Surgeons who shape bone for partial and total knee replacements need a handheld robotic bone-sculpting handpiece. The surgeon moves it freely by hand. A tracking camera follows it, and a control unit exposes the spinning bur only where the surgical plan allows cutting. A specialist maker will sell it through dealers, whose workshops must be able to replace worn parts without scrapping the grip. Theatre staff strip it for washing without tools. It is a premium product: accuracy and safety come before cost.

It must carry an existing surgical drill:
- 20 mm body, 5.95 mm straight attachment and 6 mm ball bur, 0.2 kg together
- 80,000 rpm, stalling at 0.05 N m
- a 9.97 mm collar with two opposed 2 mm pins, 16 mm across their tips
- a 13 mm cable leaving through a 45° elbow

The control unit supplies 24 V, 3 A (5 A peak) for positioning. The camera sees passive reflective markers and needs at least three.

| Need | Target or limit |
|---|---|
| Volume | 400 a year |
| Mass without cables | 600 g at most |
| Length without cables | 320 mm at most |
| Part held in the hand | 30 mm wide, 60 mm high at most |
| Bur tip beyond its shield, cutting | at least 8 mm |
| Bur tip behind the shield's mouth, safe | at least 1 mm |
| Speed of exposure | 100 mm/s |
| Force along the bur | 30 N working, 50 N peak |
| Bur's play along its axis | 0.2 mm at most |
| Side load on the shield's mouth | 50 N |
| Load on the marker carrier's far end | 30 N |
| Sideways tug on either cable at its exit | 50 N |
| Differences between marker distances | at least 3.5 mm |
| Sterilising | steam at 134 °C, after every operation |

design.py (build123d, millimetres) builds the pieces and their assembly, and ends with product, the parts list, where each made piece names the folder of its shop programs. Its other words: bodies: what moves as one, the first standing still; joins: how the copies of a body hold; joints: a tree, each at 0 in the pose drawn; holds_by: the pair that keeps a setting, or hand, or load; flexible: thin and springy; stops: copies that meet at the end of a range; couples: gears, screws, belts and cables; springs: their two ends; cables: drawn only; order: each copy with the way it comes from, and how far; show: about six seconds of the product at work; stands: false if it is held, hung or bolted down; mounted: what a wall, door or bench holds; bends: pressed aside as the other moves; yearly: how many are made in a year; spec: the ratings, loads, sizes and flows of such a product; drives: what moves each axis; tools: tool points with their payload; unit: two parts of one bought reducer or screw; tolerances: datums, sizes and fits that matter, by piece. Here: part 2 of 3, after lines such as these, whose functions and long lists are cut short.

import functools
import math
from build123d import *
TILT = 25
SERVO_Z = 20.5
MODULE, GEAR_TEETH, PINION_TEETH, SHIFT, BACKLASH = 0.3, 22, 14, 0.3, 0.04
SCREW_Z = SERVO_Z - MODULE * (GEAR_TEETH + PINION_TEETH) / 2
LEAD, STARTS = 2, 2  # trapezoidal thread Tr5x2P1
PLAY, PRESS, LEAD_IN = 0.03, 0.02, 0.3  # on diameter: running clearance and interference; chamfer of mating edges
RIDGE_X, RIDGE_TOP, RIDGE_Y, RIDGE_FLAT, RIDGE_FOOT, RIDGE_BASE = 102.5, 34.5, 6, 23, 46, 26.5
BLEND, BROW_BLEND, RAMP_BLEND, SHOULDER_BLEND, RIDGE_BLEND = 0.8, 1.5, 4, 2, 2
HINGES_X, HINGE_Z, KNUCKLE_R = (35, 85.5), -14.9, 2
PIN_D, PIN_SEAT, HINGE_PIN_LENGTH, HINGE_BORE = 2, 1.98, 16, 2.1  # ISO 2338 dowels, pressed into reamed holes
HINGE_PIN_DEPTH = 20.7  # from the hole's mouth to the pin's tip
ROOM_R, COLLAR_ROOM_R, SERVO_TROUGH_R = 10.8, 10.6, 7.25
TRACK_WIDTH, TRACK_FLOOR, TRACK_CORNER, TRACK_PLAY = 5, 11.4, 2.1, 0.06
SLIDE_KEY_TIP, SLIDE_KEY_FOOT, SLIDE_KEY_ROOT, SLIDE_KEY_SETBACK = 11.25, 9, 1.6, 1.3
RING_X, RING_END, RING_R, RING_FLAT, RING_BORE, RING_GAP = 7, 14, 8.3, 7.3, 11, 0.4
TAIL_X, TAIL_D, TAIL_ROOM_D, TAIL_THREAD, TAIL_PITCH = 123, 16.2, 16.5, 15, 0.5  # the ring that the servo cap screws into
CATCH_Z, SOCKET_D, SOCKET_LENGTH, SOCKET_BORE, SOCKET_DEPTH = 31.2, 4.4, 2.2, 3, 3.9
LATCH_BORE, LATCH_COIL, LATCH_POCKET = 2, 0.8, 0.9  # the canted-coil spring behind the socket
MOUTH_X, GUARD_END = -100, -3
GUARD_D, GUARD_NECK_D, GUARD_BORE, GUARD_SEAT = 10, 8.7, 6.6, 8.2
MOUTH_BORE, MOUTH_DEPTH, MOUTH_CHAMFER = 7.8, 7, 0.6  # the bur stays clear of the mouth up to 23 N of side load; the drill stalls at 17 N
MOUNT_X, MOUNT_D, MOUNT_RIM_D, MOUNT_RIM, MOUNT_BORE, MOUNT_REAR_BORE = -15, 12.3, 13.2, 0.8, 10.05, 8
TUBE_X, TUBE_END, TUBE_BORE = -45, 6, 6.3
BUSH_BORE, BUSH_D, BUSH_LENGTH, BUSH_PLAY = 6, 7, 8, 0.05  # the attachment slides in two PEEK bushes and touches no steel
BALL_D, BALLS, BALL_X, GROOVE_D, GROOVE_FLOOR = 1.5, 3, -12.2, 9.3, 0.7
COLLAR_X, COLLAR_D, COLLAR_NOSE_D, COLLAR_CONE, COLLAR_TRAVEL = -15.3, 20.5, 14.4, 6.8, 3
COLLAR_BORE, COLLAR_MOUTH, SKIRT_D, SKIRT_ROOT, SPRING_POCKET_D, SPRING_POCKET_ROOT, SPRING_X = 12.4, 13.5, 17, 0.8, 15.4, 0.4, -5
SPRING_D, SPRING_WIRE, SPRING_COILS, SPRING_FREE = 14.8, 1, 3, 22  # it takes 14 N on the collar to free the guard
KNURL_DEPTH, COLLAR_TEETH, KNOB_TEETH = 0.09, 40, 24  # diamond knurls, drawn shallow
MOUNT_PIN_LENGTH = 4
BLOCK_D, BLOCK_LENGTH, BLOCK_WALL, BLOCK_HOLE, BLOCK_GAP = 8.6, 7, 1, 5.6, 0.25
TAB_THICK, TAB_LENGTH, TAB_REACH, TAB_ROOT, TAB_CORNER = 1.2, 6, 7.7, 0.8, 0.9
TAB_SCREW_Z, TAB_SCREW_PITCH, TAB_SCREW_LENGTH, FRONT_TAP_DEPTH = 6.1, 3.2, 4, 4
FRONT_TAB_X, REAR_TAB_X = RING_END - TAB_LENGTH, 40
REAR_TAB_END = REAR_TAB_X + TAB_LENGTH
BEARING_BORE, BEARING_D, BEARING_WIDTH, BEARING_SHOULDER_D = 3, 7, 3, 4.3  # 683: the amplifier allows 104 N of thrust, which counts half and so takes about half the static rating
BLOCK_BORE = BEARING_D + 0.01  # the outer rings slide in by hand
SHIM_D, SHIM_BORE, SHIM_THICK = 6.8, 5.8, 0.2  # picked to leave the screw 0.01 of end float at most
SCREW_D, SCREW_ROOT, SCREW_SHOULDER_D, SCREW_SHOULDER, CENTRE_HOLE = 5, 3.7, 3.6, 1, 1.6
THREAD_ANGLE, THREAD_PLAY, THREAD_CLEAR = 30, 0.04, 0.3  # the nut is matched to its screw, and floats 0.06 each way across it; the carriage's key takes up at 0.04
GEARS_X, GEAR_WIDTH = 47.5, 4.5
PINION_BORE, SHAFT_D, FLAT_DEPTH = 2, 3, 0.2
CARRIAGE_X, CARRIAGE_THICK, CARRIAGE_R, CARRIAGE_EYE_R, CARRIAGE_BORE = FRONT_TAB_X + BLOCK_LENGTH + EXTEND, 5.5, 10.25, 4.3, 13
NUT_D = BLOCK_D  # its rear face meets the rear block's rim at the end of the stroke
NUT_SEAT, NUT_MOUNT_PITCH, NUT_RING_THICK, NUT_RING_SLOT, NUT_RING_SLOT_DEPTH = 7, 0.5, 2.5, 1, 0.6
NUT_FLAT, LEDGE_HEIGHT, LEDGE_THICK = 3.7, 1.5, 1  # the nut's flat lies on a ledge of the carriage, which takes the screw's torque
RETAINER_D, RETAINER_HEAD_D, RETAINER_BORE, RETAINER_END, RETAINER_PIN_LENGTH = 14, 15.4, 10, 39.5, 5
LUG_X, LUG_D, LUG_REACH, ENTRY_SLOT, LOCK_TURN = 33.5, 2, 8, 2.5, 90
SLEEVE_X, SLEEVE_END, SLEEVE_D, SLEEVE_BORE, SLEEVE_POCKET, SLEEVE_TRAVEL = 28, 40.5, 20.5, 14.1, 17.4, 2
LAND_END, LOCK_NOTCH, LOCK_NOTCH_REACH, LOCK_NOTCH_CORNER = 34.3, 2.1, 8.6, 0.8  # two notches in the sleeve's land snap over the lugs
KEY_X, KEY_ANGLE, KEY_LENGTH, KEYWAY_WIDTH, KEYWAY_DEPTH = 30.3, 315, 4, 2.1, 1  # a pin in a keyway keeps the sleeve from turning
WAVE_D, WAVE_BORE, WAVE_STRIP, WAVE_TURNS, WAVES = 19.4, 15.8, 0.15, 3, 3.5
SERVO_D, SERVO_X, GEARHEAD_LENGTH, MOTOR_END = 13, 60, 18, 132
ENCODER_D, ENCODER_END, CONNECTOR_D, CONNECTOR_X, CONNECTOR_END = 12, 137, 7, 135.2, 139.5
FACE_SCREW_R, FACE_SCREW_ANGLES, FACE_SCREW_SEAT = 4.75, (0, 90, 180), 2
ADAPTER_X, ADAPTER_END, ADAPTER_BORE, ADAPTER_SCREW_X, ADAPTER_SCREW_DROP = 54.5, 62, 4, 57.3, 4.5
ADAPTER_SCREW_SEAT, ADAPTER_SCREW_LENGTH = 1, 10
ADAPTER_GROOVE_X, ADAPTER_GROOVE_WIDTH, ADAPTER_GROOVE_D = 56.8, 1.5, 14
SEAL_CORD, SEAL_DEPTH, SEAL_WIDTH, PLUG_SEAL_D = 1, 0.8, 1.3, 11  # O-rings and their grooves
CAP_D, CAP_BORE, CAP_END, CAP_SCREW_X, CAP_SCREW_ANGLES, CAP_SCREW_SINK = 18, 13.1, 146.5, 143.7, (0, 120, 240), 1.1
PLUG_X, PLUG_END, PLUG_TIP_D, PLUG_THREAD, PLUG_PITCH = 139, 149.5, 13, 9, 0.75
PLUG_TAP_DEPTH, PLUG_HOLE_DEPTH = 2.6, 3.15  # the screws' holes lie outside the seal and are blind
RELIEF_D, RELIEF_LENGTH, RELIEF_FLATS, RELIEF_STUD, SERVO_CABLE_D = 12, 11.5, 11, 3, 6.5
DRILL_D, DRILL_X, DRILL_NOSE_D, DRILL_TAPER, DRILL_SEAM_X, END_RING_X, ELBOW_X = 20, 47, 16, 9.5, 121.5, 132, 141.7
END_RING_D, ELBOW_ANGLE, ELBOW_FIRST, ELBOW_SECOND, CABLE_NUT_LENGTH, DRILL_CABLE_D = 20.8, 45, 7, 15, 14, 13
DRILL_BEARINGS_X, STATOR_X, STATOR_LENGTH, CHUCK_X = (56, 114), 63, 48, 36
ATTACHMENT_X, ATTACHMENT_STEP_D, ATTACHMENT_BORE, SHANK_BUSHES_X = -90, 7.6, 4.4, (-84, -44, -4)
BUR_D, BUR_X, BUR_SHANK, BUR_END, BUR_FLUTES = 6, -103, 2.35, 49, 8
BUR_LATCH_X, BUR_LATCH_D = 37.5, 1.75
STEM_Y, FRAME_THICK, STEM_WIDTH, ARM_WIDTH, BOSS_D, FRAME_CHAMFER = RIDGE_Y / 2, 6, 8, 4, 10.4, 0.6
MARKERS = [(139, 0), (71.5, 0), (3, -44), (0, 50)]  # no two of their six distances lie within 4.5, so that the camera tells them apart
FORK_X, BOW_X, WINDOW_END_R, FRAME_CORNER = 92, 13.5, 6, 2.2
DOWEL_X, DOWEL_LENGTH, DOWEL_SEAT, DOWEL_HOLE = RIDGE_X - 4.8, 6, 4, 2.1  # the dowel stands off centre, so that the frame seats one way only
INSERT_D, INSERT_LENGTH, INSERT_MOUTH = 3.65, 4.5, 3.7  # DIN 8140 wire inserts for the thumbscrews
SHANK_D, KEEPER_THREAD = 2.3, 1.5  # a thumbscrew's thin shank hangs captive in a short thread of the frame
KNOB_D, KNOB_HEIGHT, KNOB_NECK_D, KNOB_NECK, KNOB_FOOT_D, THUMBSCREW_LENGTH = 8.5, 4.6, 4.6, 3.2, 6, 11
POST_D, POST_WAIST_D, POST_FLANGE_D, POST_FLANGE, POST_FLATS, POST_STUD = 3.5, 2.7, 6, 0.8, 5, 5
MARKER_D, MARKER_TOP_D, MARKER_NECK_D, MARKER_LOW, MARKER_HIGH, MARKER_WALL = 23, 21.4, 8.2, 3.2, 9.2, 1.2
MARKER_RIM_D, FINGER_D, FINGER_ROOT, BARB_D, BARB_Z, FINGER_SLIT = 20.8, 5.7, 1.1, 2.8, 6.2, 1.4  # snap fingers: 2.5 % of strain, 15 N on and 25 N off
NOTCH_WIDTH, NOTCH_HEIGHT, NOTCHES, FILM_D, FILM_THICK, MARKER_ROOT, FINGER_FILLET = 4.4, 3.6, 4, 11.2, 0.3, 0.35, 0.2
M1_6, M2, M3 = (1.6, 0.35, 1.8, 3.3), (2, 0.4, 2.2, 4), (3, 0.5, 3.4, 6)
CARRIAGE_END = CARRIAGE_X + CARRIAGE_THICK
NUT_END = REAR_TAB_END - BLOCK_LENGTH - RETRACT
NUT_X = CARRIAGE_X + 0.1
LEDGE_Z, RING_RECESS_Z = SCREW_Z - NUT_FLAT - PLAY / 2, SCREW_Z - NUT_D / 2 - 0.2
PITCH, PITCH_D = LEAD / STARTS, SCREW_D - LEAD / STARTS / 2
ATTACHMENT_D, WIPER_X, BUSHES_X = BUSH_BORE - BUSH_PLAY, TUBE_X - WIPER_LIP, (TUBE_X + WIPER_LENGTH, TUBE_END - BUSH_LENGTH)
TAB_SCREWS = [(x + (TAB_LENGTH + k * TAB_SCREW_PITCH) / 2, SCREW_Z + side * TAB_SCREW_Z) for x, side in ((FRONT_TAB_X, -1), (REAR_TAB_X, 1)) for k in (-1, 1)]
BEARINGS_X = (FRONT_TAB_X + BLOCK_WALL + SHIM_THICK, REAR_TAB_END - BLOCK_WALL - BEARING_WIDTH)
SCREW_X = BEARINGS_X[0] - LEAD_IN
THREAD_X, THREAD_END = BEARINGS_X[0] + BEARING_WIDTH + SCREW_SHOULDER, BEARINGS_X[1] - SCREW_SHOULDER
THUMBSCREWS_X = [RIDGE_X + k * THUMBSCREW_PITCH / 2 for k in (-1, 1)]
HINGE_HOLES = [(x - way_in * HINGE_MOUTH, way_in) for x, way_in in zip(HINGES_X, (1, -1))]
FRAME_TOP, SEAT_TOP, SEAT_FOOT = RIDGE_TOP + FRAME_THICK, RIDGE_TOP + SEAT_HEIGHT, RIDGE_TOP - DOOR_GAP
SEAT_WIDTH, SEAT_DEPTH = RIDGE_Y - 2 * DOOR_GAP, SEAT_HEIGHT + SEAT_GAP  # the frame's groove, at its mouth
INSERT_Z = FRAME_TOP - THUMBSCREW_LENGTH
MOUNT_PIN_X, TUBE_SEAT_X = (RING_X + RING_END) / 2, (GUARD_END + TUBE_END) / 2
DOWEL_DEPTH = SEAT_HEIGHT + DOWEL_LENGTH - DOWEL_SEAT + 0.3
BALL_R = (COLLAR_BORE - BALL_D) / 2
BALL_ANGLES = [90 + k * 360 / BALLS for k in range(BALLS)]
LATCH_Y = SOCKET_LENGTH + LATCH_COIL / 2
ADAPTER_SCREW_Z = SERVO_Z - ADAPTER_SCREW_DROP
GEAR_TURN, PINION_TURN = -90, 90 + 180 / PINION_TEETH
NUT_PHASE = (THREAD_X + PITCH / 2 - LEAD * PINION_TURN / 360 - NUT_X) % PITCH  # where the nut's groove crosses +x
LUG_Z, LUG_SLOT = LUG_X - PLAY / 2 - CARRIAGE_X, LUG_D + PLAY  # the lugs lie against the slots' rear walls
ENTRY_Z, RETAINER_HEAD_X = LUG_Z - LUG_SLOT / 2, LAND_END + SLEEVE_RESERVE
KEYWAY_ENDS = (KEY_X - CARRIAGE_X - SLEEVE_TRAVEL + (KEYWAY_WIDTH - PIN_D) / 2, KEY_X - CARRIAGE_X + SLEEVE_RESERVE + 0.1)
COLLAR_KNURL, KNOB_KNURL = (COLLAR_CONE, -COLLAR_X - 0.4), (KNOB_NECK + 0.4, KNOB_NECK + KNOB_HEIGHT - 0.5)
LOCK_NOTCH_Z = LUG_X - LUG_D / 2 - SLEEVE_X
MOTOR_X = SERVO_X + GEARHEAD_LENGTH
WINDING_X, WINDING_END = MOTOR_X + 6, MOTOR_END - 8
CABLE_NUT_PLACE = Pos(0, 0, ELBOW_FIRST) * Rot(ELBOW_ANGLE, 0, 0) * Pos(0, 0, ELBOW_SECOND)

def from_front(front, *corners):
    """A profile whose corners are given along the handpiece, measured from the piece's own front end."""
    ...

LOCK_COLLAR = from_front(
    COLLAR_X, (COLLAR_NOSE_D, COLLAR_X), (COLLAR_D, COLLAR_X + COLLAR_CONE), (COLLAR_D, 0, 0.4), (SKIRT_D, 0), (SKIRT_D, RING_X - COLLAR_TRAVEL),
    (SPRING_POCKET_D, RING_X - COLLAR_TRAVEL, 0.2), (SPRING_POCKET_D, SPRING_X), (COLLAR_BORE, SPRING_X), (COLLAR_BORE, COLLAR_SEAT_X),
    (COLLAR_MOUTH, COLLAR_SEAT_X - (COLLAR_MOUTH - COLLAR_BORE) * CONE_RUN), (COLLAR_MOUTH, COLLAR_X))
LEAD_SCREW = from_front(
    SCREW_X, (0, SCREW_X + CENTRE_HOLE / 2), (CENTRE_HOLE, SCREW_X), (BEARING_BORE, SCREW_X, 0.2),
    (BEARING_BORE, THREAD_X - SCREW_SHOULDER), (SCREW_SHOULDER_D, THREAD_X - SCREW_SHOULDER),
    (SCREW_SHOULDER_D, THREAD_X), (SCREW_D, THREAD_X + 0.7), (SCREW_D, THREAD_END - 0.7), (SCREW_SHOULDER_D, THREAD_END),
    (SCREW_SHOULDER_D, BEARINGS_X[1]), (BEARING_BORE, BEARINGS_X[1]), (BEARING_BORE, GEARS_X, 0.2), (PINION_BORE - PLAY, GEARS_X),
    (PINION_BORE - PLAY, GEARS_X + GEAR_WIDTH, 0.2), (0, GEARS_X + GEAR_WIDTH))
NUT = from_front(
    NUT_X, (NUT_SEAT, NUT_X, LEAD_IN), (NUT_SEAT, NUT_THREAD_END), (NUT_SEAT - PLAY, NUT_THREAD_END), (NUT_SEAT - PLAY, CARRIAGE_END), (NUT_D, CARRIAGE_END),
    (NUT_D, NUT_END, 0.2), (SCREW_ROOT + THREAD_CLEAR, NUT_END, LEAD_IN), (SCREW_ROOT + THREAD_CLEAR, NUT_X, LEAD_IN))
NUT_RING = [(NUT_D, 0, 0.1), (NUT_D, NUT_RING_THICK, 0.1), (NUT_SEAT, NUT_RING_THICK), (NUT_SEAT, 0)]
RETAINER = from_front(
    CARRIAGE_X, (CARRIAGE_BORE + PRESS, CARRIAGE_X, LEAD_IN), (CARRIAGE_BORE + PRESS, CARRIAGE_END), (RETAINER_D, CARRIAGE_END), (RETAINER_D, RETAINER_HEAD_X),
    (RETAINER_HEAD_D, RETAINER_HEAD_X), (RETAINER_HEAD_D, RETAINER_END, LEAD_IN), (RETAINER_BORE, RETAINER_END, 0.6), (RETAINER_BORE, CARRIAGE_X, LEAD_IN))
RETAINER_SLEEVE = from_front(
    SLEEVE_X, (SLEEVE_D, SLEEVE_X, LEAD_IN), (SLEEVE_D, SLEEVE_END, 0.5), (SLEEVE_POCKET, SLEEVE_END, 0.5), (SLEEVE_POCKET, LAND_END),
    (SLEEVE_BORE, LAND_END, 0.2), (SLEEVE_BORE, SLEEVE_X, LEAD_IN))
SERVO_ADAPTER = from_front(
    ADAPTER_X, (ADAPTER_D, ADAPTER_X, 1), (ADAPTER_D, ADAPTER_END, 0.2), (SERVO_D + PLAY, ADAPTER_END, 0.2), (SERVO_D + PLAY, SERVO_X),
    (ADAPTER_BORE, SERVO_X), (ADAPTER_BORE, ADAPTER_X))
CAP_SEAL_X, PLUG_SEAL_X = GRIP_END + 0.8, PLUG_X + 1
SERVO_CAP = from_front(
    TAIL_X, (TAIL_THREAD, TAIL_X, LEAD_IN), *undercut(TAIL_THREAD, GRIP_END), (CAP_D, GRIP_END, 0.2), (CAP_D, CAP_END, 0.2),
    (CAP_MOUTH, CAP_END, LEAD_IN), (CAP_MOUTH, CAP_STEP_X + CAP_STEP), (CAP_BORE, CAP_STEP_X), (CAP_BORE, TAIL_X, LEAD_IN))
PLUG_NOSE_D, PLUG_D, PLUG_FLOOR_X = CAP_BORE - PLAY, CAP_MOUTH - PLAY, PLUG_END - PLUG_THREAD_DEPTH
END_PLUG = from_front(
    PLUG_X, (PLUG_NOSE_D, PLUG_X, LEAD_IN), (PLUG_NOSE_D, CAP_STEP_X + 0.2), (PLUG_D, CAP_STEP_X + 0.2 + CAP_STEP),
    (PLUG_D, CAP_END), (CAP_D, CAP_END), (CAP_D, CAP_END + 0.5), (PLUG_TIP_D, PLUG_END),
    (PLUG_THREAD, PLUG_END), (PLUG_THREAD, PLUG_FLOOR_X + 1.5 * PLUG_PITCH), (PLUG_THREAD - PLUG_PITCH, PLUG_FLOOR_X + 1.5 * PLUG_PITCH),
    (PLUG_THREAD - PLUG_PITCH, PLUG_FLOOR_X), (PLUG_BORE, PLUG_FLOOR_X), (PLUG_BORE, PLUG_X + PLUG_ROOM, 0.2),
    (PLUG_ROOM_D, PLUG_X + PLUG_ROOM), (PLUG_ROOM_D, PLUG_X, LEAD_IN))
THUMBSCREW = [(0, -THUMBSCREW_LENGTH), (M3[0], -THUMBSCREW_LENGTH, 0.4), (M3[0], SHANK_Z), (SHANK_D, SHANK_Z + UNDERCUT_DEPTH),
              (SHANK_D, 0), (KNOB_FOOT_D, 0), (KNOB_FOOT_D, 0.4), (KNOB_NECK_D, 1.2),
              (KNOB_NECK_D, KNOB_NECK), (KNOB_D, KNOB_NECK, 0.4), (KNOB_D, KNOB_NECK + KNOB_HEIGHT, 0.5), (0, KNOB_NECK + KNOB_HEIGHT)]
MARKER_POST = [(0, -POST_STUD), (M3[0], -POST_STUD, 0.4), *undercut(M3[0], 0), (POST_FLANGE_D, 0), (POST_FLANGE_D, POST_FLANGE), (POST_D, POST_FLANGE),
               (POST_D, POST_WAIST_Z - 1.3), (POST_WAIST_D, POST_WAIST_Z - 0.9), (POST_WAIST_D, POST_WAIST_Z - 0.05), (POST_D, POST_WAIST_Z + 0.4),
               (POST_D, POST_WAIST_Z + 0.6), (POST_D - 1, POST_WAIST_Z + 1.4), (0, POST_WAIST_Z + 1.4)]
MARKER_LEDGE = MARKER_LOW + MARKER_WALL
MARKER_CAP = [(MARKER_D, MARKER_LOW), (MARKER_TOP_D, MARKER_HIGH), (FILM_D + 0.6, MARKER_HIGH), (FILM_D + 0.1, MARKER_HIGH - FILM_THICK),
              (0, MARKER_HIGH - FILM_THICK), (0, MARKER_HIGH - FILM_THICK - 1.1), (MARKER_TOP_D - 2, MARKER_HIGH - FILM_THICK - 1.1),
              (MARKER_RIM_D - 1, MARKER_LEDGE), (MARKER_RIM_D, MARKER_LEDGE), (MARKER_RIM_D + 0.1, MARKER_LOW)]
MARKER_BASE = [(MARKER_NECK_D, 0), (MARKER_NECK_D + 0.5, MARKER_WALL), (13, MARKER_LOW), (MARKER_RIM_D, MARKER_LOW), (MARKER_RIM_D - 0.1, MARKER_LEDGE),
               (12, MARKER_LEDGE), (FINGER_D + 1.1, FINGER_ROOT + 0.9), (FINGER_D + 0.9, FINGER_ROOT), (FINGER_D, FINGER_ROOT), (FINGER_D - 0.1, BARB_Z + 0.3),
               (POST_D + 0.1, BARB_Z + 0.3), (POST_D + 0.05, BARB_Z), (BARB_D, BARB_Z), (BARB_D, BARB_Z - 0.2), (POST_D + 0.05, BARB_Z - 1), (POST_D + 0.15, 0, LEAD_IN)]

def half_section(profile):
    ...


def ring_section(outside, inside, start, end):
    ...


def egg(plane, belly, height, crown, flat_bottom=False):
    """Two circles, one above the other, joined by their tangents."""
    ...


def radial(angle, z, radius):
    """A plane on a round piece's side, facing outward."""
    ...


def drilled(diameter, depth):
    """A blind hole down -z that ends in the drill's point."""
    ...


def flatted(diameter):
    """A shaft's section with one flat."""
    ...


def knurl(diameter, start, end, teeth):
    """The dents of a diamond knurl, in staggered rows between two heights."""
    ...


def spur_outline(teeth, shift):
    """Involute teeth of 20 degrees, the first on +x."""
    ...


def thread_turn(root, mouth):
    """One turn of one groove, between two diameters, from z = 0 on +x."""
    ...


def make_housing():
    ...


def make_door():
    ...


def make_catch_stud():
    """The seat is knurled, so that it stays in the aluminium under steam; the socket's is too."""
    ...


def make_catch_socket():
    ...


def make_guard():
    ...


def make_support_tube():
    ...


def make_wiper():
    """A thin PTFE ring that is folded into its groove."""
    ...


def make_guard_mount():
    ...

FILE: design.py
def make_lock_collar():
    with BuildPart() as collar:
        revolve(half_section(LOCK_COLLAR))
        fillet(collar.edges().filter_by_position(Axis.Z, -COLLAR_X - 0.1, -COLLAR_X + 0.1).filter_by(GeomType.CIRCLE).sort_by(SortBy.RADIUS)[0], SKIRT_ROOT)
        fillet(collar.edges().sort_by_distance((SPRING_POCKET_D / 2, 0, SPRING_X - COLLAR_X)).filter_by(GeomType.CIRCLE)[0], SPRING_POCKET_ROOT)
        add(knurl(COLLAR_D, *COLLAR_KNURL, COLLAR_TEETH), mode=Mode.SUBTRACT)
    return collar.part


def make_collar_spring():
    with BuildPart() as spring:
        revolve(ring_section(SPRING_D, SPRING_D - 2 * SPRING_WIRE, 0, RING_X - SPRING_X))
    return spring.part


# ---- Lead screw, gears and carriage
def make_bearing_block():
    with BuildPart() as block:
        Cylinder(BLOCK_D / 2, BLOCK_LENGTH, align=(Align.CENTER, Align.CENTER, Align.MIN))
        Box(TAB_THICK, TAB_REACH, TAB_LENGTH, align=(Align.MIN, Align.MAX, Align.MIN))
        fillet(block.edges().filter_by(Axis.Z).sort_by_distance((BLOCK_D / 4, -BLOCK_D / 2, TAB_LENGTH / 2))[0], TAB_ROOT)
        fillet(block.edges().filter_by(Axis.X).group_by(Axis.Y)[0], TAB_CORNER)
        revolve(half_section([(0, 0), (BLOCK_HOLE, 0), (BLOCK_HOLE, BLOCK_WALL), (BLOCK_BORE, BLOCK_WALL), (BLOCK_BORE, BLOCK_LENGTH - LEAD_IN),
                              (BLOCK_BORE + 2 * LEAD_IN, BLOCK_LENGTH), (0, BLOCK_LENGTH)]), mode=Mode.SUBTRACT)
        with Locations(Plane.YZ), Locations((-TAB_SCREW_Z, TAB_LENGTH / 2)), GridLocations(0, TAB_SCREW_PITCH, 1, 2):
            Hole(M1_6[2] / 2)
    return block.part


def make_lead_screw():
    with BuildPart() as screw:
        revolve(half_section(LEAD_SCREW))
        groove = thread_turn(SCREW_ROOT, SCREW_D + 0.4)
        for k in range(-STARTS, int((THREAD_END - THREAD_X) / PITCH) + 2):
            add(Pos(0, 0, THREAD_X - SCREW_X + k * PITCH) * groove, mode=Mode.SUBTRACT)
        with Locations(((PINION_BORE - PLAY) / 2 - FLAT_DEPTH, 0, GEARS_X - SCREW_X)):
            Box(PINION_BORE, PINION_BORE, GEAR_WIDTH, align=(Align.MIN, Align.CENTER, Align.MIN), mode=Mode.SUBTRACT)
    return screw.part


def make_nut():
    with BuildPart() as nut:
        revolve(half_section(NUT))
        groove = thread_turn(SCREW_D + THREAD_CLEAR, SCREW_ROOT)
        for k in range(-STARTS - 1, int((NUT_END - NUT_X) / PITCH) + 2):
            add(Pos(0, 0, NUT_PHASE + k * PITCH) * groove, mode=Mode.SUBTRACT)
        with Locations((0, -NUT_FLAT, 0)):
            Box(NUT_D, NUT_D, NUT_END - NUT_X, align=(Align.CENTER, Align.MAX, Align.MIN), mode=Mode.SUBTRACT)
    return nut.part


def make_nut_ring():
    with BuildPart() as ring:
        revolve(half_section(NUT_RING))
        Box(2 * NUT_D, NUT_RING_SLOT, 2 * NUT_RING_SLOT_DEPTH, mode=Mode.SUBTRACT)  # slots for the pin spanner
    return ring.part


def make_pinion():
    with BuildPart() as pinion:
        extrude(spur_outline(PINION_TEETH, SHIFT), GEAR_WIDTH, dir=(0, 0, 1))
        extrude(flatted(PINION_BORE), GEAR_WIDTH, mode=Mode.SUBTRACT)
    return pinion.part


def make_gear():
    with BuildPart() as gear:
        extrude(spur_outline(GEAR_TEETH, -SHIFT), GEAR_WIDTH, dir=(0, 0, 1))
        extrude(flatted(SHAFT_D + PLAY), GEAR_WIDTH, mode=Mode.SUBTRACT)
    return gear.part


def carriage_outline():
    """An egg, flattened on the housing's side, where the key stands."""
    with BuildSketch() as outline:
        add(egg(Plane.XY, CARRIAGE_R, SCREW_Z, CARRIAGE_EYE_R))
        with Locations((SLIDE_KEY_FOOT, 0)):
            Rectangle(CARRIAGE_R, 2 * CARRIAGE_R, align=(Align.MIN, Align.CENTER), mode=Mode.SUBTRACT)
            Rectangle(SLIDE_KEY_TIP - SLIDE_KEY_FOOT, TRACK_WIDTH - TRACK_PLAY, align=(Align.MIN, Align.CENTER))
        fillet(outline.vertices().sort_by_distance((SLIDE_KEY_FOOT, 0, 0))[:2], SLIDE_KEY_ROOT)
    return outline.sketch


def make_carriage():
    with BuildPart() as carriage:
        extrude(carriage_outline(), CARRIAGE_THICK + LEDGE_HEIGHT, dir=(0, 0, 1))
        with Locations((0, LEDGE_Z - LEDGE_THICK / 2, CARRIAGE_THICK)), GridLocations(0, 2 * SCREW_Z + LEDGE_THICK, 1, 2):  # both sides of the ledge
            Box(4 * CARRIAGE_R, 2 * SCREW_Z, LEDGE_HEIGHT, align=(Align.CENTER, Align.CENTER, Align.MIN), mode=Mode.SUBTRACT)
        with Locations((0, RING_RECESS_Z, 0)):
            Box(2 * CARRIAGE_R, 2 * NUT_D, NUT_RING_THICK, align=(Align.CENTER, Align.MIN, Align.MIN), mode=Mode.SUBTRACT)
        with Locations((SLIDE_KEY_FOOT, 0, 0)):
            Box(CARRIAGE_R, 2 * CARRIAGE_R, SLIDE_KEY_SETBACK, align=(Align.MIN, Align.CENTER, Align.MIN), mode=Mode.SUBTRACT)
        with Locations((0, 0, CARRIAGE_THICK)):
            CounterSinkHole(CARRIAGE_BORE / 2, CARRIAGE_BORE / 2 + 0.2, counter_sink_angle=90)
            with Locations((0, SCREW_Z)):
                Hole(NUT_SEAT / 2)
        with Locations(radial(270, CARRIAGE_THICK / 2, CARRIAGE_R)):
            Hole(PIN_SEAT / 2, RETAINER_PIN_LENGTH)
    return carriage.part


def make_retainer():
    """The drill's lugs enter at the sides and push the sleeve ahead of them; a quarter turn brings them to their seats above and below.

    The slots' walls carry the thrust both ways. The sleeve snaps back over the lugs, and its spring seats them on the rear walls.
    The drill cannot turn until the sleeve is pushed forward by hand."""
    with BuildPart() as retainer:
        revolve(half_section(RETAINER))
        with Locations((0, 0, ENTRY_Z)):
            Box(2 * RETAINER_HEAD_D, ENTRY_SLOT, RETAINER_END - CARRIAGE_X, align=(Align.CENTER, Align.CENTER, Align.MIN), mode=Mode.SUBTRACT)
        with BuildSketch(*[radial(angle, LUG_Z, 0) for angle in (LOCK_TURN, 180 + LOCK_TURN)]), Locations((0, RETAINER_HEAD_D / 2)):
            SlotCenterToCenter(RETAINER_HEAD_D, LUG_SLOT, rotation=90)
        extrude(amount=RETAINER_HEAD_D, mode=Mode.SUBTRACT)
        with BuildSketch(radial(KEY_ANGLE, 0, RETAINER_D / 2 - KEYWAY_DEPTH)):
            SlotCenterPoint((sum(KEYWAY_ENDS) / 2, 0), (KEYWAY_ENDS[1], 0), KEYWAY_WIDTH)
        extrude(amount=KEYWAY_DEPTH, mode=Mode.SUBTRACT)
        with Locations(radial(270, CARRIAGE_THICK / 2, CARRIAGE_BORE / 2)):
            Hole(PIN_SEAT / 2, 2.5)
    return retainer.part


def make_retainer_sleeve():
    with BuildPart() as sleeve:
        revolve(half_section(RETAINER_SLEEVE))
        with BuildSketch(Plane.XY.offset(LOCK_NOTCH_Z)):
            RectangleRounded(2 * LOCK_NOTCH_REACH, LOCK_NOTCH, LOCK_NOTCH_CORNER, rotation=LOCK_TURN)
        extrude(amount=LAND_END - SLEEVE_X - LOCK_NOTCH_Z, mode=Mode.SUBTRACT)
        with Locations(radial(KEY_ANGLE, KEY_X - SLEEVE_X, SLEEVE_D / 2)):
            Hole(PIN_SEAT / 2, KEY_LENGTH)
    return sleeve.part


# ---- Servo fittings
def make_servo_adapter():
    with BuildPart() as adapter:
        revolve(half_section(SERVO_ADAPTER))
        revolve(ring_section(CAP_D, ADAPTER_GROOVE_D, ADAPTER_GROOVE_X - ADAPTER_X, ADAPTER_GROOVE_X + ADAPTER_GROOVE_WIDTH - ADAPTER_X), mode=Mode.SUBTRACT)
        for angle in FACE_SCREW_ANGLES:
            with Locations(Plane(Vector(FACE_SCREW_R, 0).rotate(Axis.Z, angle), z_dir=(0, 0, -1))):
                CounterBoreHole(M1_6[2] / 2, M1_6[3] / 2, FACE_SCREW_SEAT, SERVO_X - ADAPTER_X)
        with Locations(Plane((-SERVO_TROUGH_R, -ADAPTER_SCREW_DROP, ADAPTER_SCREW_X - ADAPTER_X), z_dir=(-1, 0, 0))):
            CounterBoreHole(M2[2] / 2, M2[3] / 2, SERVO_TROUGH_R - ADAPTER_SCREW_SEAT, 2 * SERVO_TROUGH_R)
    return adapter.part


def make_servo_cap():
    with BuildPart() as cap:
        revolve(half_section(SERVO_CAP))
        revolve(ring_section(SERVO_D + 2 * SEAL_DEPTH, SERVO_D - 1, CAP_SEAL_X - TAIL_X, CAP_SEAL_X + SEAL_WIDTH - TAIL_X), mode=Mode.SUBTRACT)
        with Locations(*[radial(angle, CAP_SCREW_X - TAIL_X, CAP_D / 2) for angle in CAP_SCREW_ANGLES]):
            CounterBoreHole(M1_6[2] / 2, M1_6[3] / 2, CAP_SCREW_SINK, 3.5)
    return cap.part

def make_end_plug():
    with BuildPart() as plug:
        revolve(half_section(END_PLUG))
        revolve(ring_section(CAP_D, CAP_BORE - 2 * SEAL_DEPTH, PLUG_SEAL_X - PLUG_X, PLUG_SEAL_X + SEAL_WIDTH - PLUG_X), mode=Mode.SUBTRACT)
        with Locations(*[radial(angle, CAP_SCREW_X - PLUG_X, PLUG_D / 2) for angle in CAP_SCREW_ANGLES]):
            Hole(M1_6[0] / 2, PLUG_TAP_DEPTH)
            Hole((M1_6[0] - M1_6[1]) / 2, PLUG_HOLE_DEPTH)
    return plug.part


# ---- Tracker
def bowed_arm(centre_line):
    with BuildSketch() as sketch:
        with BuildLine():
            edges = [[centre_line @ t + (centre_line @ t - centre_line.arc_center).normalized() * side * ARM_WIDTH / 2 for t in (0, 0.5, 1)] for side in (-1, 1)]
            for points in edges:
                ThreePointArc(*points)
            for end in (0, -1):
                Line(edges[0][end], edges[1][end])
        make_face()
    return sketch.sketch


def sharp_corners(face):
    def kink(corner):
        a, b = [edge % (0 if (edge @ 0 - corner.center()).length < 1e-4 else 1) for edge in face.edges() if edge.distance_to(corner) < 1e-4]
        return a.cross(b).length
    return [corner for corner in face.vertices() if kink(corner) > 0.01]


@functools.cache
def frame_outline():
    """A stem that forks into two bowed arms, tied by a third."""
    rear, _, near, far = MARKERS
    root = (STEM_WIDTH - ARM_WIDTH) / 2
    with BuildSketch() as bars:
        with Locations((FORK_X, 0)):
            Rectangle(rear[0] - FORK_X, STEM_WIDTH, align=(Align.MIN, Align.CENTER))
        add(bowed_arm(Edge.make_tangent_arc((FORK_X, -root), (-1, 0), near)))
        add(bowed_arm(Edge.make_tangent_arc((FORK_X, root), (-1, 0), far)))
        add(bowed_arm(Edge.make_three_point_arc(near, (BOW_X, 0), far)))
        with Locations(rear, near, far):
            Circle(BOSS_D / 2)
    with BuildSketch() as window:
        make_face(bars.face().inner_wires()[0].edges())
        fillet(window.vertices().sort_by(Axis.X)[-1], WINDOW_END_R)
        fillet(sharp_corners(window.face()), FRAME_CORNER)
    with BuildSketch() as frame:
        make_face(bars.face().outer_wire().edges())
        fillet(sharp_corners(frame.face()), FRAME_CORNER)
        add(window.sketch, mode=Mode.SUBTRACT)
    return frame.sketch


def make_tracker_frame():
    """The thumbscrews draw the groove's two flanks onto the ridge's vee, which leaves no play across it or about it."""
    with BuildPart() as frame:
        extrude(frame_outline(), FRAME_THICK, dir=(0, 0, 1))
        chamfer(frame.edges().filter_by(Axis.Z, reverse=True), FRAME_CHAMFER)
        with BuildSketch(), Locations((RIDGE_X, 0)):
            SlotCenterToCenter(RIDGE_FLAT, SEAT_WIDTH)
        extrude(amount=SEAT_DEPTH, taper=45, mode=Mode.SUBTRACT)
        with Locations(*MARKERS):
            Hole(M3[0] / 2)
        with Locations(Plane(Vector(), x_dir=(1, 0, 0), z_dir=(0, 0, -1))):
            with Locations(*[(x, 0) for x in THUMBSCREWS_X]):
                CounterBoreHole(M3[0] / 2, M3[2] / 2, FRAME_THICK - KEEPER_THREAD, FRAME_THICK)
            with Locations((DOWEL_X, 0)):
                add(drilled(DOWEL_HOLE, DOWEL_DEPTH), mode=Mode.SUBTRACT)
    return frame.part


def make_thumbscrew():
    with BuildPart() as thumbscrew:
        revolve(half_section(THUMBSCREW))
        add(knurl(KNOB_D, *KNOB_KNURL, KNOB_TEETH), mode=Mode.SUBTRACT)
    return thumbscrew.part


def make_marker_post():
    with BuildPart() as post:
        revolve(half_section(MARKER_POST))
        with GridLocations(POST_FLATS + POST_FLANGE_D, 0, 2, 1):
            Box(POST_FLANGE_D, POST_FLANGE_D, 2 * POST_FLANGE, mode=Mode.SUBTRACT)
    return post.part


def marker_notches():
    with BuildPart() as notches:
        for k in range(NOTCHES):
            with BuildSketch(radial((k + 0.5) * 360 / NOTCHES, MARKER_LOW, MARKER_D / 2 - 3)):
                with BuildLine():
                    arch = NOTCH_WIDTH / 2 - 0.4
                    Polyline((NOTCH_HEIGHT - arch, arch), (0, NOTCH_WIDTH / 2), (0, -NOTCH_WIDTH / 2), (NOTCH_HEIGHT - arch, -arch))
                    ThreePointArc((NOTCH_HEIGHT - arch, -arch), (NOTCH_HEIGHT - 0.3, 0), (NOTCH_HEIGHT - arch, arch))
                make_face()
            extrude(amount=4)
    return notches.part


def make_marker_cap():
    with BuildPart() as cap:
        revolve(half_section(MARKER_CAP))
        fillet(cap.edges().group_by(Axis.Z)[-1].sort_by(SortBy.LENGTH)[-1], BLEND)
        fillet(cap.edges().filter_by(GeomType.CIRCLE).filter_by_position(Axis.Z, MARKER_LEDGE + 1, MARKER_HIGH - MARKER_WALL), MARKER_ROOT)
        add(marker_notches(), mode=Mode.SUBTRACT)
    return cap.part


def make_marker_base():
    with BuildPart() as base:
        revolve(half_section(MARKER_BASE))
        fillet(base.edges().filter_by(GeomType.CIRCLE).filter_by_position(Axis.Z, FINGER_ROOT - 0.05, FINGER_ROOT + 0.05), FINGER_FILLET)
        flare = BARB_Z * math.tan(math.radians(1))
        for angle in (0, 90):  # slits between the four snap fingers, round at the root
            with BuildSketch(radial(angle, FINGER_ROOT, 0)) as slit:
                Polygon((0, -FINGER_SLIT / 2), (BARB_Z, -FINGER_SLIT / 2 - flare), (BARB_Z, FINGER_SLIT / 2 + flare), (0, FINGER_SLIT / 2), align=None)
                fillet(slit.vertices().group_by(Axis.X)[0], MARKER_ROOT)
            extrude(amount=FINGER_D / 2 + FINGER_FILLET, both=True, mode=Mode.SUBTRACT)
    return base.part


# ---- Bought units
def make_servo_gearhead():
    with BuildPart() as case:
        revolve(half_section([(SERVO_D, 0, LEAD_IN), (SERVO_D, GEARHEAD_LENGTH, 0.15), (10.4, GEARHEAD_LENGTH), (10.4, 10), (SHAFT_D + PLAY, 10), (SHAFT_D + PLAY, 0)]))
        for angle in FACE_SCREW_ANGLES:
            with Locations(Vector(FACE_SCREW_R, 0).rotate(Axis.Z, angle)):
                Hole(M1_6[0] / 2, 3.5)
    return case.part


def make_servo_output():
    """Planet carrier and output shaft."""
    with BuildPart() as output:
        revolve(half_section(from_front(GEARS_X, (0, GEARS_X), (SHAFT_D, GEARS_X, 0.2), (SHAFT_D, SERVO_X + 10.05), (10, SERVO_X + 10.05),
                                        (10, SERVO_X + GEARHEAD_LENGTH - 0.05), (2.8, SERVO_X + GEARHEAD_LENGTH - 0.05), (2.8, SERVO_X + 13), (0, SERVO_X + 13))))
        with Locations((SHAFT_D / 2 - FLAT_DEPTH, 0)):
            Box(SHAFT_D, SHAFT_D, GEAR_WIDTH, align=(Align.MIN, Align.CENTER, Align.MIN), mode=Mode.SUBTRACT)
    return output.part


def make_servo_motor():
    with BuildPart() as case:
        revolve(half_section(from_front(MOTOR_X, (SERVO_D, MOTOR_X, 0.15), (SERVO_D, MOTOR_END, LEAD_IN), (2 + PLAY, MOTOR_END), (2 + PLAY, WINDING_END),
                                        (SERVO_D - 1.4, WINDING_END), (SERVO_D - 1.4, WINDING_X), (2 + PLAY, WINDING_X), (2 + PLAY, MOTOR_X))))
    return case.part


def make_servo_winding():
    with BuildPart() as winding:
        revolve(ring_section(SERVO_D - 1.4, 6, 0, WINDING_END - WINDING_X))
    return winding.part


def make_servo_rotor():
    """Sun pinion, magnet, and the encoder's magnet on the tail."""
    with BuildPart() as rotor:
        revolve(half_section(from_front(MOTOR_X, (0, MOTOR_X - 4.5), (2.6, MOTOR_X - 4.5), (2.6, MOTOR_X - 0.05), (2, MOTOR_X - 0.05), (2, WINDING_X + 2), (5.4, WINDING_X + 2),
                                        (5.4, WINDING_END - 2), (2, WINDING_END - 2), (2, MOTOR_END + 0.05), (5, MOTOR_END + 0.05), (5, MOTOR_END + 2), (0, MOTOR_END + 2))))
    return rotor.part


def make_servo_encoder():
    with BuildPart() as encoder:
        revolve(half_section(from_front(MOTOR_END, (ENCODER_D, MOTOR_END), (ENCODER_D, ENCODER_END, LEAD_IN), (0, ENCODER_END), (0, MOTOR_END + 2.5),
                                        (7, MOTOR_END + 2.5), (7, MOTOR_END))))
        extrude(Pos(0, 0, CONNECTOR_X - MOTOR_END) * flatted(CONNECTOR_D), ENCODER_END - CONNECTOR_X, mode=Mode.SUBTRACT)
    return encoder.part


def make_servo_connector():
    with BuildPart() as connector:
        extrude(flatted(CONNECTOR_D + PRESS), CONNECTOR_END - CONNECTOR_X)
    return connector.part


def make_strain_relief():
    with BuildPart() as relief:
        revolve(half_section([(PLUG_THREAD, -RELIEF_STUD, LEAD_IN), (PLUG_THREAD, 0), (RELIEF_D, 0), (RELIEF_D, RELIEF_LENGTH, 0.2), (RELIEF_D - 2.4, RELIEF_LENGTH),
                              (RELIEF_D - 2.4, RELIEF_LENGTH + 0.5), (RELIEF_D - 1.4, RELIEF_LENGTH + 0.5), (RELIEF_D - 1.4, RELIEF_LENGTH + 1.5, LEAD_IN),
                              (SERVO_CABLE_D, RELIEF_LENGTH + 1.5), (SERVO_CABLE_D, -RELIEF_STUD)]))
        with Locations(*[radial(angle, RELIEF_LENGTH - 2, RELIEF_FLATS / 2) for angle in (110, 290)]):
            Box(4, RELIEF_D, 2, align=(Align.CENTER, Align.CENTER, Align.MIN), mode=Mode.SUBTRACT)
    return relief.part


def make_drill_case():
    front, rear = DRILL_BEARINGS_X
    with BuildPart() as case:
        revolve(half_section(from_front(
            DRILL_X, (8, CHUCK_X), (8, DRILL_X), (DRILL_NOSE_D, DRILL_X, LEAD_IN), (DRILL_D, DRILL_X + DRILL_TAPER), (DRILL_D, DRILL_SEAM_X - 0.2),
            (DRILL_D - 0.4, DRILL_SEAM_X), (DRILL_D, DRILL_SEAM_X + 0.2), (DRILL_D, END_RING_X), (17, END_RING_X), (17, rear + 4), (9, rear + 4), (9, rear),
            (17, rear), (17, front + 4), (9, front + 4), (9, front), (7.4, front), (7.4, DRILL_X + 2), (5.6, DRILL_X + 2), (5.6, CHUCK_X))))
    return case.part


def make_drill_stator():
    with BuildPart() as stator:
        revolve(ring_section(17, 9, 0, STATOR_LENGTH))
    return stator.part


def make_drill_rotor():
    """Chuck, shaft and magnet."""
    front, rear = DRILL_BEARINGS_X
    with BuildPart() as rotor:
        revolve(half_section(from_front(
            CHUCK_X, (5, CHUCK_X), (5, front), (4, front), (4, front + 4), (5, front + 4), (5, STATOR_X + 3), (8, STATOR_X + 3), (8, STATOR_X + STATOR_LENGTH - 3),
            (5, STATOR_X + STATOR_LENGTH - 3), (5, rear), (4, rear), (4, rear + 6), (0, rear + 6), (0, BUR_END), (BUR_SHANK + PLAY, BUR_END),
            (BUR_SHANK + PLAY, BUR_LATCH_X + 0.7), (BUR_LATCH_D, BUR_LATCH_X + 0.35), (BUR_LATCH_D, BUR_LATCH_X - 0.35), (BUR_SHANK + PLAY, BUR_LATCH_X - 0.7),
            (BUR_SHANK + PLAY, CHUCK_X))))
        for turn in (0, 90):  # slits between the latch's jaws
            Box(6, 0.4, 2 * (BUR_END - CHUCK_X - 2), rotation=(0, 0, turn), mode=Mode.SUBTRACT)
        with Locations((BUR_SHANK / 2 - FLAT_DEPTH + PLAY / 2, 0, BUR_END - CHUCK_X)):  # driving flat
            Box(0.6, BUR_SHANK, 1.8, align=(Align.MIN, Align.CENTER, Align.MAX))
    return rotor.part


def make_drill_end_ring():
    with BuildPart() as ring:
        revolve(half_section([(END_RING_D, 0, 0.4), (END_RING_D, ELBOW_X - END_RING_X, 0.5), (DRILL_CABLE_D + 1, ELBOW_X - END_RING_X), (DRILL_CABLE_D + 1, 0)]))
        with Locations(radial(205, (ELBOW_X - END_RING_X) / 2, END_RING_D / 2)):
            Hole(0.8, 0.5)
    return ring.part


def make_drill_elbow():
    mitre = Plane((0, 0, ELBOW_FIRST), z_dir=Vector(0, 0, 1).rotate(Axis.X, ELBOW_ANGLE / 2))
    with BuildPart() as elbow:
        revolve(ring_section(DRILL_D + 0.4, DRILL_D - 3, 0, ELBOW_FIRST + DRILL_D))
        split(bisect_by=mitre, keep=Keep.BOTTOM)
        with BuildPart(mode=Mode.PRIVATE) as leg:
            with BuildSketch(Plane(CABLE_NUT_PLACE)):
                Circle(DRILL_D / 2 + 0.2)
                Circle(DRILL_D / 2 - 1.5, mode=Mode.SUBTRACT)
            extrude(amount=-ELBOW_SECOND - DRILL_D)
            split(bisect_by=mitre, keep=Keep.TOP)
        add(leg.part)
    return elbow.part


def make_drill_cable_nut():
    with BuildPart() as nut:
        revolve(half_section([(DRILL_D + 0.4, 0), (DRILL_D + 0.4, 3.5), (17, CABLE_NUT_LENGTH - 3), (16.6, CABLE_NUT_LENGTH, 0.8),
                              (DRILL_CABLE_D, CABLE_NUT_LENGTH), (DRILL_CABLE_D, 0)]))
        with Locations(*[radial(angle, 5, DRILL_D / 2 - 1) for angle in range(25, 360, 60)]):  # slots for the pin spanner
            Box(5, 1.2, 2, align=(Align.CENTER, Align.CENTER, Align.MIN), mode=Mode.SUBTRACT)
    return nut.part


def make_attachment():
    tube, collar_x = ATTACHMENT_D, SLEEVE_END + 1
    with BuildPart() as attachment:
        revolve(half_section(from_front(
            ATTACHMENT_X, (3.4, ATTACHMENT_X), (tube, ATTACHMENT_X + 5), (tube, CARRIAGE_X - 6), (ATTACHMENT_STEP_D, CARRIAGE_X - 4), (ATTACHMENT_STEP_D, CARRIAGE_X - 0.5),
            (RETAINER_BORE - PLAY, CARRIAGE_X + 0.5), (RETAINER_BORE - PLAY, collar_x), (14, collar_x, LEAD_IN), (14, DRILL_X), (8, DRILL_X), (8, CHUCK_X - 0.5),
            (ATTACHMENT_BORE, CHUCK_X - 0.5), (ATTACHMENT_BORE, SHANK_BUSHES_X[0]), (BUR_SHANK + 0.3, SHANK_BUSHES_X[0]), (BUR_SHANK + 0.3, ATTACHMENT_X))))
        for angle in (90, 270):  # bayonet lugs
            with BuildSketch(radial(angle, LUG_X - ATTACHMENT_X, 4)):
                Circle(LUG_D / 2)
            extrude(amount=LUG_REACH - 4)
        for x, length, floor, pitch in ((CARRIAGE_X - 2.4, 2.4, 3.5, 30), (collar_x + 0.5, 1, 6.7, 15), (collar_x + 2.9, 2, 6.7, 15)):  # rows of grip flutes
            with Locations(*[radial(angle, x - ATTACHMENT_X, floor) for angle in range(0, 360, pitch)]):
                Box(length, 0.7, 1, align=(Align.CENTER, Align.CENTER, Align.MIN), mode=Mode.SUBTRACT)
        revolve(ring_section(15, 13.2, collar_x + 1.3 - ATTACHMENT_X, collar_x + 1.6 - ATTACHMENT_X), mode=Mode.SUBTRACT)  # seam of the locking ring
    return attachment.part


def make_shank_bush():
    with BuildPart() as bush:
        revolve(ring_section(ATTACHMENT_BORE, BUR_SHANK + PLAY, 0, 4))
    return bush.part


def make_slide_bush():
    with BuildPart() as bush:
        revolve(half_section([(BUSH_D, 0, 0.1), (BUSH_D, BUSH_LENGTH, 0.1), (BUSH_BORE, BUSH_LENGTH, 0.15), (BUSH_BORE, 0, 0.15)]))
    return bush.part


def make_bur():
    with BuildPart() as bur:
        Sphere(BUR_D / 2)
        for k in range(BUR_FLUTES):  # each flute leaves a cutting edge
            with BuildSketch(Plane.XZ.rotated((0, 0, k * 360 / BUR_FLUTES))):
                Circle(BUR_D)
                with Locations((0, -0.2)):
                    Ellipse(BUR_D / 2 - 0.6, BUR_D / 2 - 0.1, mode=Mode.SUBTRACT)
                split(bisect_by=Plane.YZ)
            revolve(axis=Axis.Z, revolution_arc=0.6 * 360 / BUR_FLUTES, mode=Mode.SUBTRACT)
        revolve(half_section([(0, 0), (BUR_SHANK, 0), (BUR_SHANK, BUR_END - BUR_X, LEAD_IN), (0, BUR_END - BUR_X)]))
        revolve(half_section(from_front(BUR_X, (BUR_SHANK + PLAY, BUR_LATCH_X - 0.72), (BUR_LATCH_D - PLAY, BUR_LATCH_X - 0.35),
                                        (BUR_LATCH_D - PLAY, BUR_LATCH_X + 0.35), (BUR_SHANK + PLAY, BUR_LATCH_X + 0.72))), mode=Mode.SUBTRACT)
        with Locations((BUR_SHANK / 2 - FLAT_DEPTH, 0, BUR_END - BUR_X)):
            Box(1, BUR_SHANK, 2, align=(Align.MIN, Align.CENTER, Align.MAX), mode=Mode.SUBTRACT)
    return bur.part


def make_wave_spring():
    height, steps = SLEEVE_X - CARRIAGE_END, int(8 * WAVES * WAVE_TURNS)
    rise = (height - WAVE_STRIP) / (WAVE_TURNS + 1)
    with BuildPart() as spring:
        sections = []
        for k in range(steps + 1):
            turns = WAVE_TURNS * k / steps
            z = rise * (0.5 + turns) - (rise - WAVE_STRIP - 0.02) / 2 * math.cos(2 * math.pi * WAVES * turns)
            z += (WAVE_STRIP + 0.02) * (turns / WAVE_TURNS - 0.5)
            sections.append(ring_section(WAVE_D, WAVE_BORE, z, z + WAVE_STRIP).rotate(Axis.Z, 360 * turns))
        loft(sections, ruled=True)
    return spring.part


def make_bearing_ring(outside, inside, width):
    with BuildPart() as ring:
        revolve(ring_section(outside, inside, 0, width))
    return ring.part


def make_shim():
    with BuildPart() as shim:
        revolve(ring_section(SHIM_D, SHIM_BORE, 0, SHIM_THICK))
    return shim.part


def make_thread_insert():
    with BuildPart() as insert:
        revolve(ring_section(INSERT_D, M3[0], 0, INSERT_LENGTH))
    return insert.part


def make_o_ring(bore):
    with BuildPart() as ring:
        Torus((bore + SEAL_CORD) / 2, SEAL_CORD / 2)
    return ring.part


def make_ball(diameter):
    with BuildPart() as ball:
        Sphere(diameter / 2)
    return ball.part


def make_catch_spring():
    with BuildPart() as spring:
        Torus((LATCH_BORE + LATCH_COIL) / 2, LATCH_COIL / 2)
    return spring.part


def make_dowel(length):
    with BuildPart() as dowel:
        revolve(half_section([(0, 0), (PIN_D, 0, 0.2), (PIN_D, length, 0.2), (0, length)]))
    return dowel.part


def make_cap_screw(d, length, head_d, key):
    with BuildPart() as screw:
        revolve(half_section([(0, -length), (d, -length, 0.12 * d), (d, 0), (head_d, 0), (head_d, d, 0.1 * d), (0, d)]))
        with BuildSketch(Plane.XY.offset(d)):
            RegularPolygon(key / 2, 6, major_radius=False)
        extrude(amount=-0.55 * d, mode=Mode.SUBTRACT)
    return screw.part


def make_pan_screw():
    with BuildPart() as screw:
        revolve(half_section([(0, -3), (1.6, -3, 0.2), (1.6, 0), (3.2, 0), (3.2, 1.3), (0, 1.3)]))
        fillet(screw.edges().group_by(Axis.Z)[-1], 0.7)
        with Locations((0, 0, 1.3)):
            for turn in (0, 90):
                Box(1.6, 0.4, 1.4, rotation=(0, 0, turn), mode=Mode.SUBTRACT)
    return screw.part


def make_reflector():
    with BuildPart() as film:
        Cylinder(FILM_D / 2, FILM_THICK, align=(Align.CENTER, Align.CENTER, Align.MIN))
    return film.part


LIFT = max(-BUR_X * math.sin(math.radians(TILT)) + BUR_D / 2,
           -(MOUTH_X + MOUTH_CHAMFER) * math.sin(math.radians(TILT)) + GUARD_D / 2 * math.cos(math.radians(TILT)))
HELD = Pos(0, 0, LIFT) * Rot(0, -TILT, 0)


def along(x, z=0, turn=0):
    """A round piece's place: its z along the bur, its y up."""
    return HELD * Pos(x, 0, z) * Plane.YZ.location * Rot(0, 0, turn)


def at(x, y, z):
    return HELD * Pos(x, y, z)


def point(x, y=0, z=0):
    return [round(v, 4) for v in at(x, y, z).position]


def way(x, y=0, z=0):
    return [round(v, 6) for v in Vector(x, y, z).rotate(Axis.Y, -TILT)]


def outward(angle, length=1):
    return way(0, length * math.cos(math.radians(angle)), length * math.sin(math.radians(angle)))


OUT_OF_HOUSING = Rot(90, 0, 0)
MARKER_Z = FRAME_TOP + POST_FLANGE
NOTCH_TURN = -20

if __name__ == "__main__":
    block, post, marker_cap, marker_base, reflector = make_bearing_block(), make_marker_post(), make_marker_cap(), make_marker_base(), make_reflector()
    inner_ring = make_bearing_ring(BEARING_SHOULDER_D, BEARING_BORE, BEARING_WIDTH)
    outer_ring = make_bearing_ring(BEARING_D, BEARING_SHOULDER_D + 0.05, BEARING_WIDTH)
    drill_inner_ring, drill_outer_ring = make_bearing_ring(5.7, 4, 4), make_bearing_ring(9, 5.75, 4)
    tab_screw, face_screw, pan_screw = make_cap_screw(1.6, TAB_SCREW_LENGTH, 3, 1.5), make_cap_screw(1.6, 6, 3, 1.5), make_pan_screw()
    hinge_pin, insert, lock_ball, bush, thumbscrew = make_dowel(HINGE_PIN_LENGTH), make_thread_insert(), make_ball(BALL_D), make_shank_bush(), make_thumbscrew()
    assembly = Compound(children=[
        HELD * make_housing(),  # Housing-1
        HELD * make_door(),  # Door-1
        *[along(x + way_in * HINGE_PIN_DEPTH, HINGE_Z) * Rot(0, 90 + 90 * way_in, 0) * hinge_pin for x, way_in in HINGE_HOLES],  # Hinge pin
        at(RIDGE_X, 0, CATCH_Z) * Rot(-90, 0, 0) * make_catch_stud(),  # Catch stud-1
        at(RIDGE_X, 0, CATCH_Z) * Rot(-90, 0, 0) * make_catch_socket(),  # Catch socket-1
        at(RIDGE_X, LATCH_Y, CATCH_Z) * Rot(-90, 0, 0) * make_catch_spring(),  # Catch spring-1
        along(MOUNT_X) * make_guard_mount(),  # Guard mount-1
        at(MOUNT_PIN_X, MOUNT_PIN_LENGTH - RING_R, 0) * OUT_OF_HOUSING * make_dowel(MOUNT_PIN_LENGTH),  # Mount pin-1
        along(TUBE_X) * make_support_tube(),  # Support tube-1
        *[along(x) * make_slide_bush() for x in BUSHES_X],  # Slide bush
        along(WIPER_X) * make_wiper(),  # Wiper-1
        *[along(BALL_X, 0, angle) * Pos(BALL_R, 0, 0) * lock_ball for angle in BALL_ANGLES],  # Lock ball
        along(COLLAR_X) * make_lock_collar(),  # Lock collar-1
        along(SPRING_X) * make_collar_spring(),  # Collar spring-1
        along(MOUTH_X) * make_guard(),  # Guard-1
        along(FRONT_TAB_X, SCREW_Z) * block,  # Bearing block-1
        along(REAR_TAB_END, SCREW_Z) * Rot(180, 0, 0) * block,  # Bearing block-2
        *[at(x, 0, z) * OUT_OF_HOUSING * tab_screw for x, z in TAB_SCREWS],  # Block screw
        along(FRONT_TAB_X + BLOCK_WALL, SCREW_Z) * make_shim(),  # Bearing shim-1
        *[along(x, SCREW_Z) * outer_ring for x in BEARINGS_X],  # Bearing outer ring
        *[along(x, SCREW_Z) * inner_ring for x in BEARINGS_X],  # Bearing inner ring
        along(SCREW_X, SCREW_Z, PINION_TURN) * make_lead_screw(),  # Lead screw-1
        along(GEARS_X, SCREW_Z, PINION_TURN) * make_pinion(),  # Pinion-1
        along(NUT_X, SCREW_Z) * make_nut(),  # Lead nut-1
        along(CARRIAGE_X, SCREW_Z) * make_nut_ring(),  # Nut ring-1
        along(CARRIAGE_X) * make_carriage(),  # Carriage-1
        along(CARRIAGE_X) * make_retainer(),  # Drill retainer-1
        at(CARRIAGE_X + CARRIAGE_THICK / 2, 0, 0.1 - CARRIAGE_R) * make_dowel(RETAINER_PIN_LENGTH),  # Retainer pin-1
        along(SLEEVE_X) * make_retainer_sleeve(),  # Retainer sleeve-1
        along(KEY_X) * radial(KEY_ANGLE, 0, SLEEVE_D / 2 - 0.1 - KEY_LENGTH).location * make_dowel(KEY_LENGTH),  # Sleeve pin-1
        along(CARRIAGE_END) * make_wave_spring(),  # Wave spring-1
        along(GEARS_X, SERVO_Z, GEAR_TURN) * make_gear(),  # Gear-1
        along(ADAPTER_X, SERVO_Z) * make_servo_adapter(),  # Servo adapter-1
        at(ADAPTER_SCREW_X, -ADAPTER_SCREW_SEAT, ADAPTER_SCREW_Z) * OUT_OF_HOUSING * make_cap_screw(2, ADAPTER_SCREW_LENGTH, 3.8, 1.5),  # Adapter screw-1
        *[along(ADAPTER_X + FACE_SCREW_SEAT, SERVO_Z, angle) * Pos(FACE_SCREW_R, 0, 0) * Rot(180, 0, 0) * face_screw for angle in FACE_SCREW_ANGLES],  # Face screw
        along(SERVO_X, SERVO_Z) * make_servo_gearhead(),  # Servo gearhead-1
        along(GEARS_X, SERVO_Z, GEAR_TURN) * make_servo_output(),  # Servo output-1
        along(MOTOR_X, SERVO_Z) * make_servo_motor(),  # Servo motor-1
        along(WINDING_X, SERVO_Z) * make_servo_winding(),  # Servo stator-1
        along(MOTOR_X, SERVO_Z) * make_servo_rotor(),  # Servo rotor-1
        along(MOTOR_END, SERVO_Z) * make_servo_encoder(),  # Servo encoder-1
        along(CONNECTOR_X, SERVO_Z) * make_servo_connector(),  # Servo connector-1
        along(TAIL_X, SERVO_Z) * make_servo_cap(),  # Servo cap-1
        along(CAP_SEAL_X + SEAL_WIDTH / 2, SERVO_Z) * make_o_ring(SERVO_D),  # Cap seal-1
        along(PLUG_X, SERVO_Z) * make_end_plug(),  # End plug-1
        along(PLUG_SEAL_X + SEAL_WIDTH / 2, SERVO_Z) * make_o_ring(PLUG_SEAL_D),  # Plug seal-1
        *[along(CAP_SCREW_X, SERVO_Z) * radial(angle, 0, CAP_D / 2 - CAP_SCREW_SINK).location * pan_screw for angle in CAP_SCREW_ANGLES],  # Cap screw
        along(PLUG_END, SERVO_Z) * make_strain_relief(),  # Strain relief-1
        along(DRILL_X) * make_drill_case(),  # Drill case-1
        along(STATOR_X) * make_drill_stator(),  # Drill stator-1
        along(CHUCK_X) * make_drill_rotor(),  # Drill rotor-1
        *[along(x) * drill_outer_ring for x in DRILL_BEARINGS_X],  # Drill bearing outer ring
        *[along(x) * drill_inner_ring for x in DRILL_BEARINGS_X],  # Drill bearing inner ring
        along(END_RING_X) * make_drill_end_ring(),  # Drill end ring-1
        along(ELBOW_X) * make_drill_elbow(),  # Drill elbow-1
        along(ELBOW_X) * CABLE_NUT_PLACE * make_drill_cable_nut(),  # Drill cable nut-1
        along(ATTACHMENT_X) * make_attachment(),  # Attachment-1
        *[along(x) * bush for x in SHANK_BUSHES_X],  # Attachment bush
        along(BUR_X) * make_bur(),  # Bur-1
        at(0, STEM_Y, RIDGE_TOP) * make_tracker_frame(),  # Tracker frame-1
        at(DOWEL_X, STEM_Y, SEAT_TOP - DOWEL_SEAT) * make_dowel(DOWEL_LENGTH),  # Frame dowel-1

        *[at(x, STEM_Y, INSERT_Z) * insert for x in THUMBSCREWS_X],  # Thread insert
        *[at(x, STEM_Y, FRAME_TOP) * thumbscrew for x in THUMBSCREWS_X],  # Thumbscrew
        *[at(x, STEM_Y + y, FRAME_TOP) * post for x, y in MARKERS],  # Marker post
        *[at(x, STEM_Y + y, MARKER_Z) * marker_base for x, y in MARKERS],  # Marker base
        *[at(x, STEM_Y + y, MARKER_Z) * Rot(0, 0, NOTCH_TURN) * marker_cap for x, y in MARKERS],  # Marker cap
        *[at(x, STEM_Y + y, MARKER_Z + MARKER_HIGH - FILM_THICK) * reflector for x, y in MARKERS],  # Reflector
    ])


def copies(name, count):
    return [f"{name}-{k + 1}" for k in range(count)]


def made(folder, material, finish, *threads):
    return {"folder": folder, "material": material, "finish": finish, **({"threads": list(threads)} if threads else {})}


def unit(name, material, finish, grams, *threads):
    return {"bought": name, "material": material, "finish": finish, "grams": grams, **({"threads": list(threads)} if threads else {})}


def thread(male, d, pitch, start, end):
    return {"male": male, "d": d, "pitch": pitch, "from": list(start), "to": list(end)}
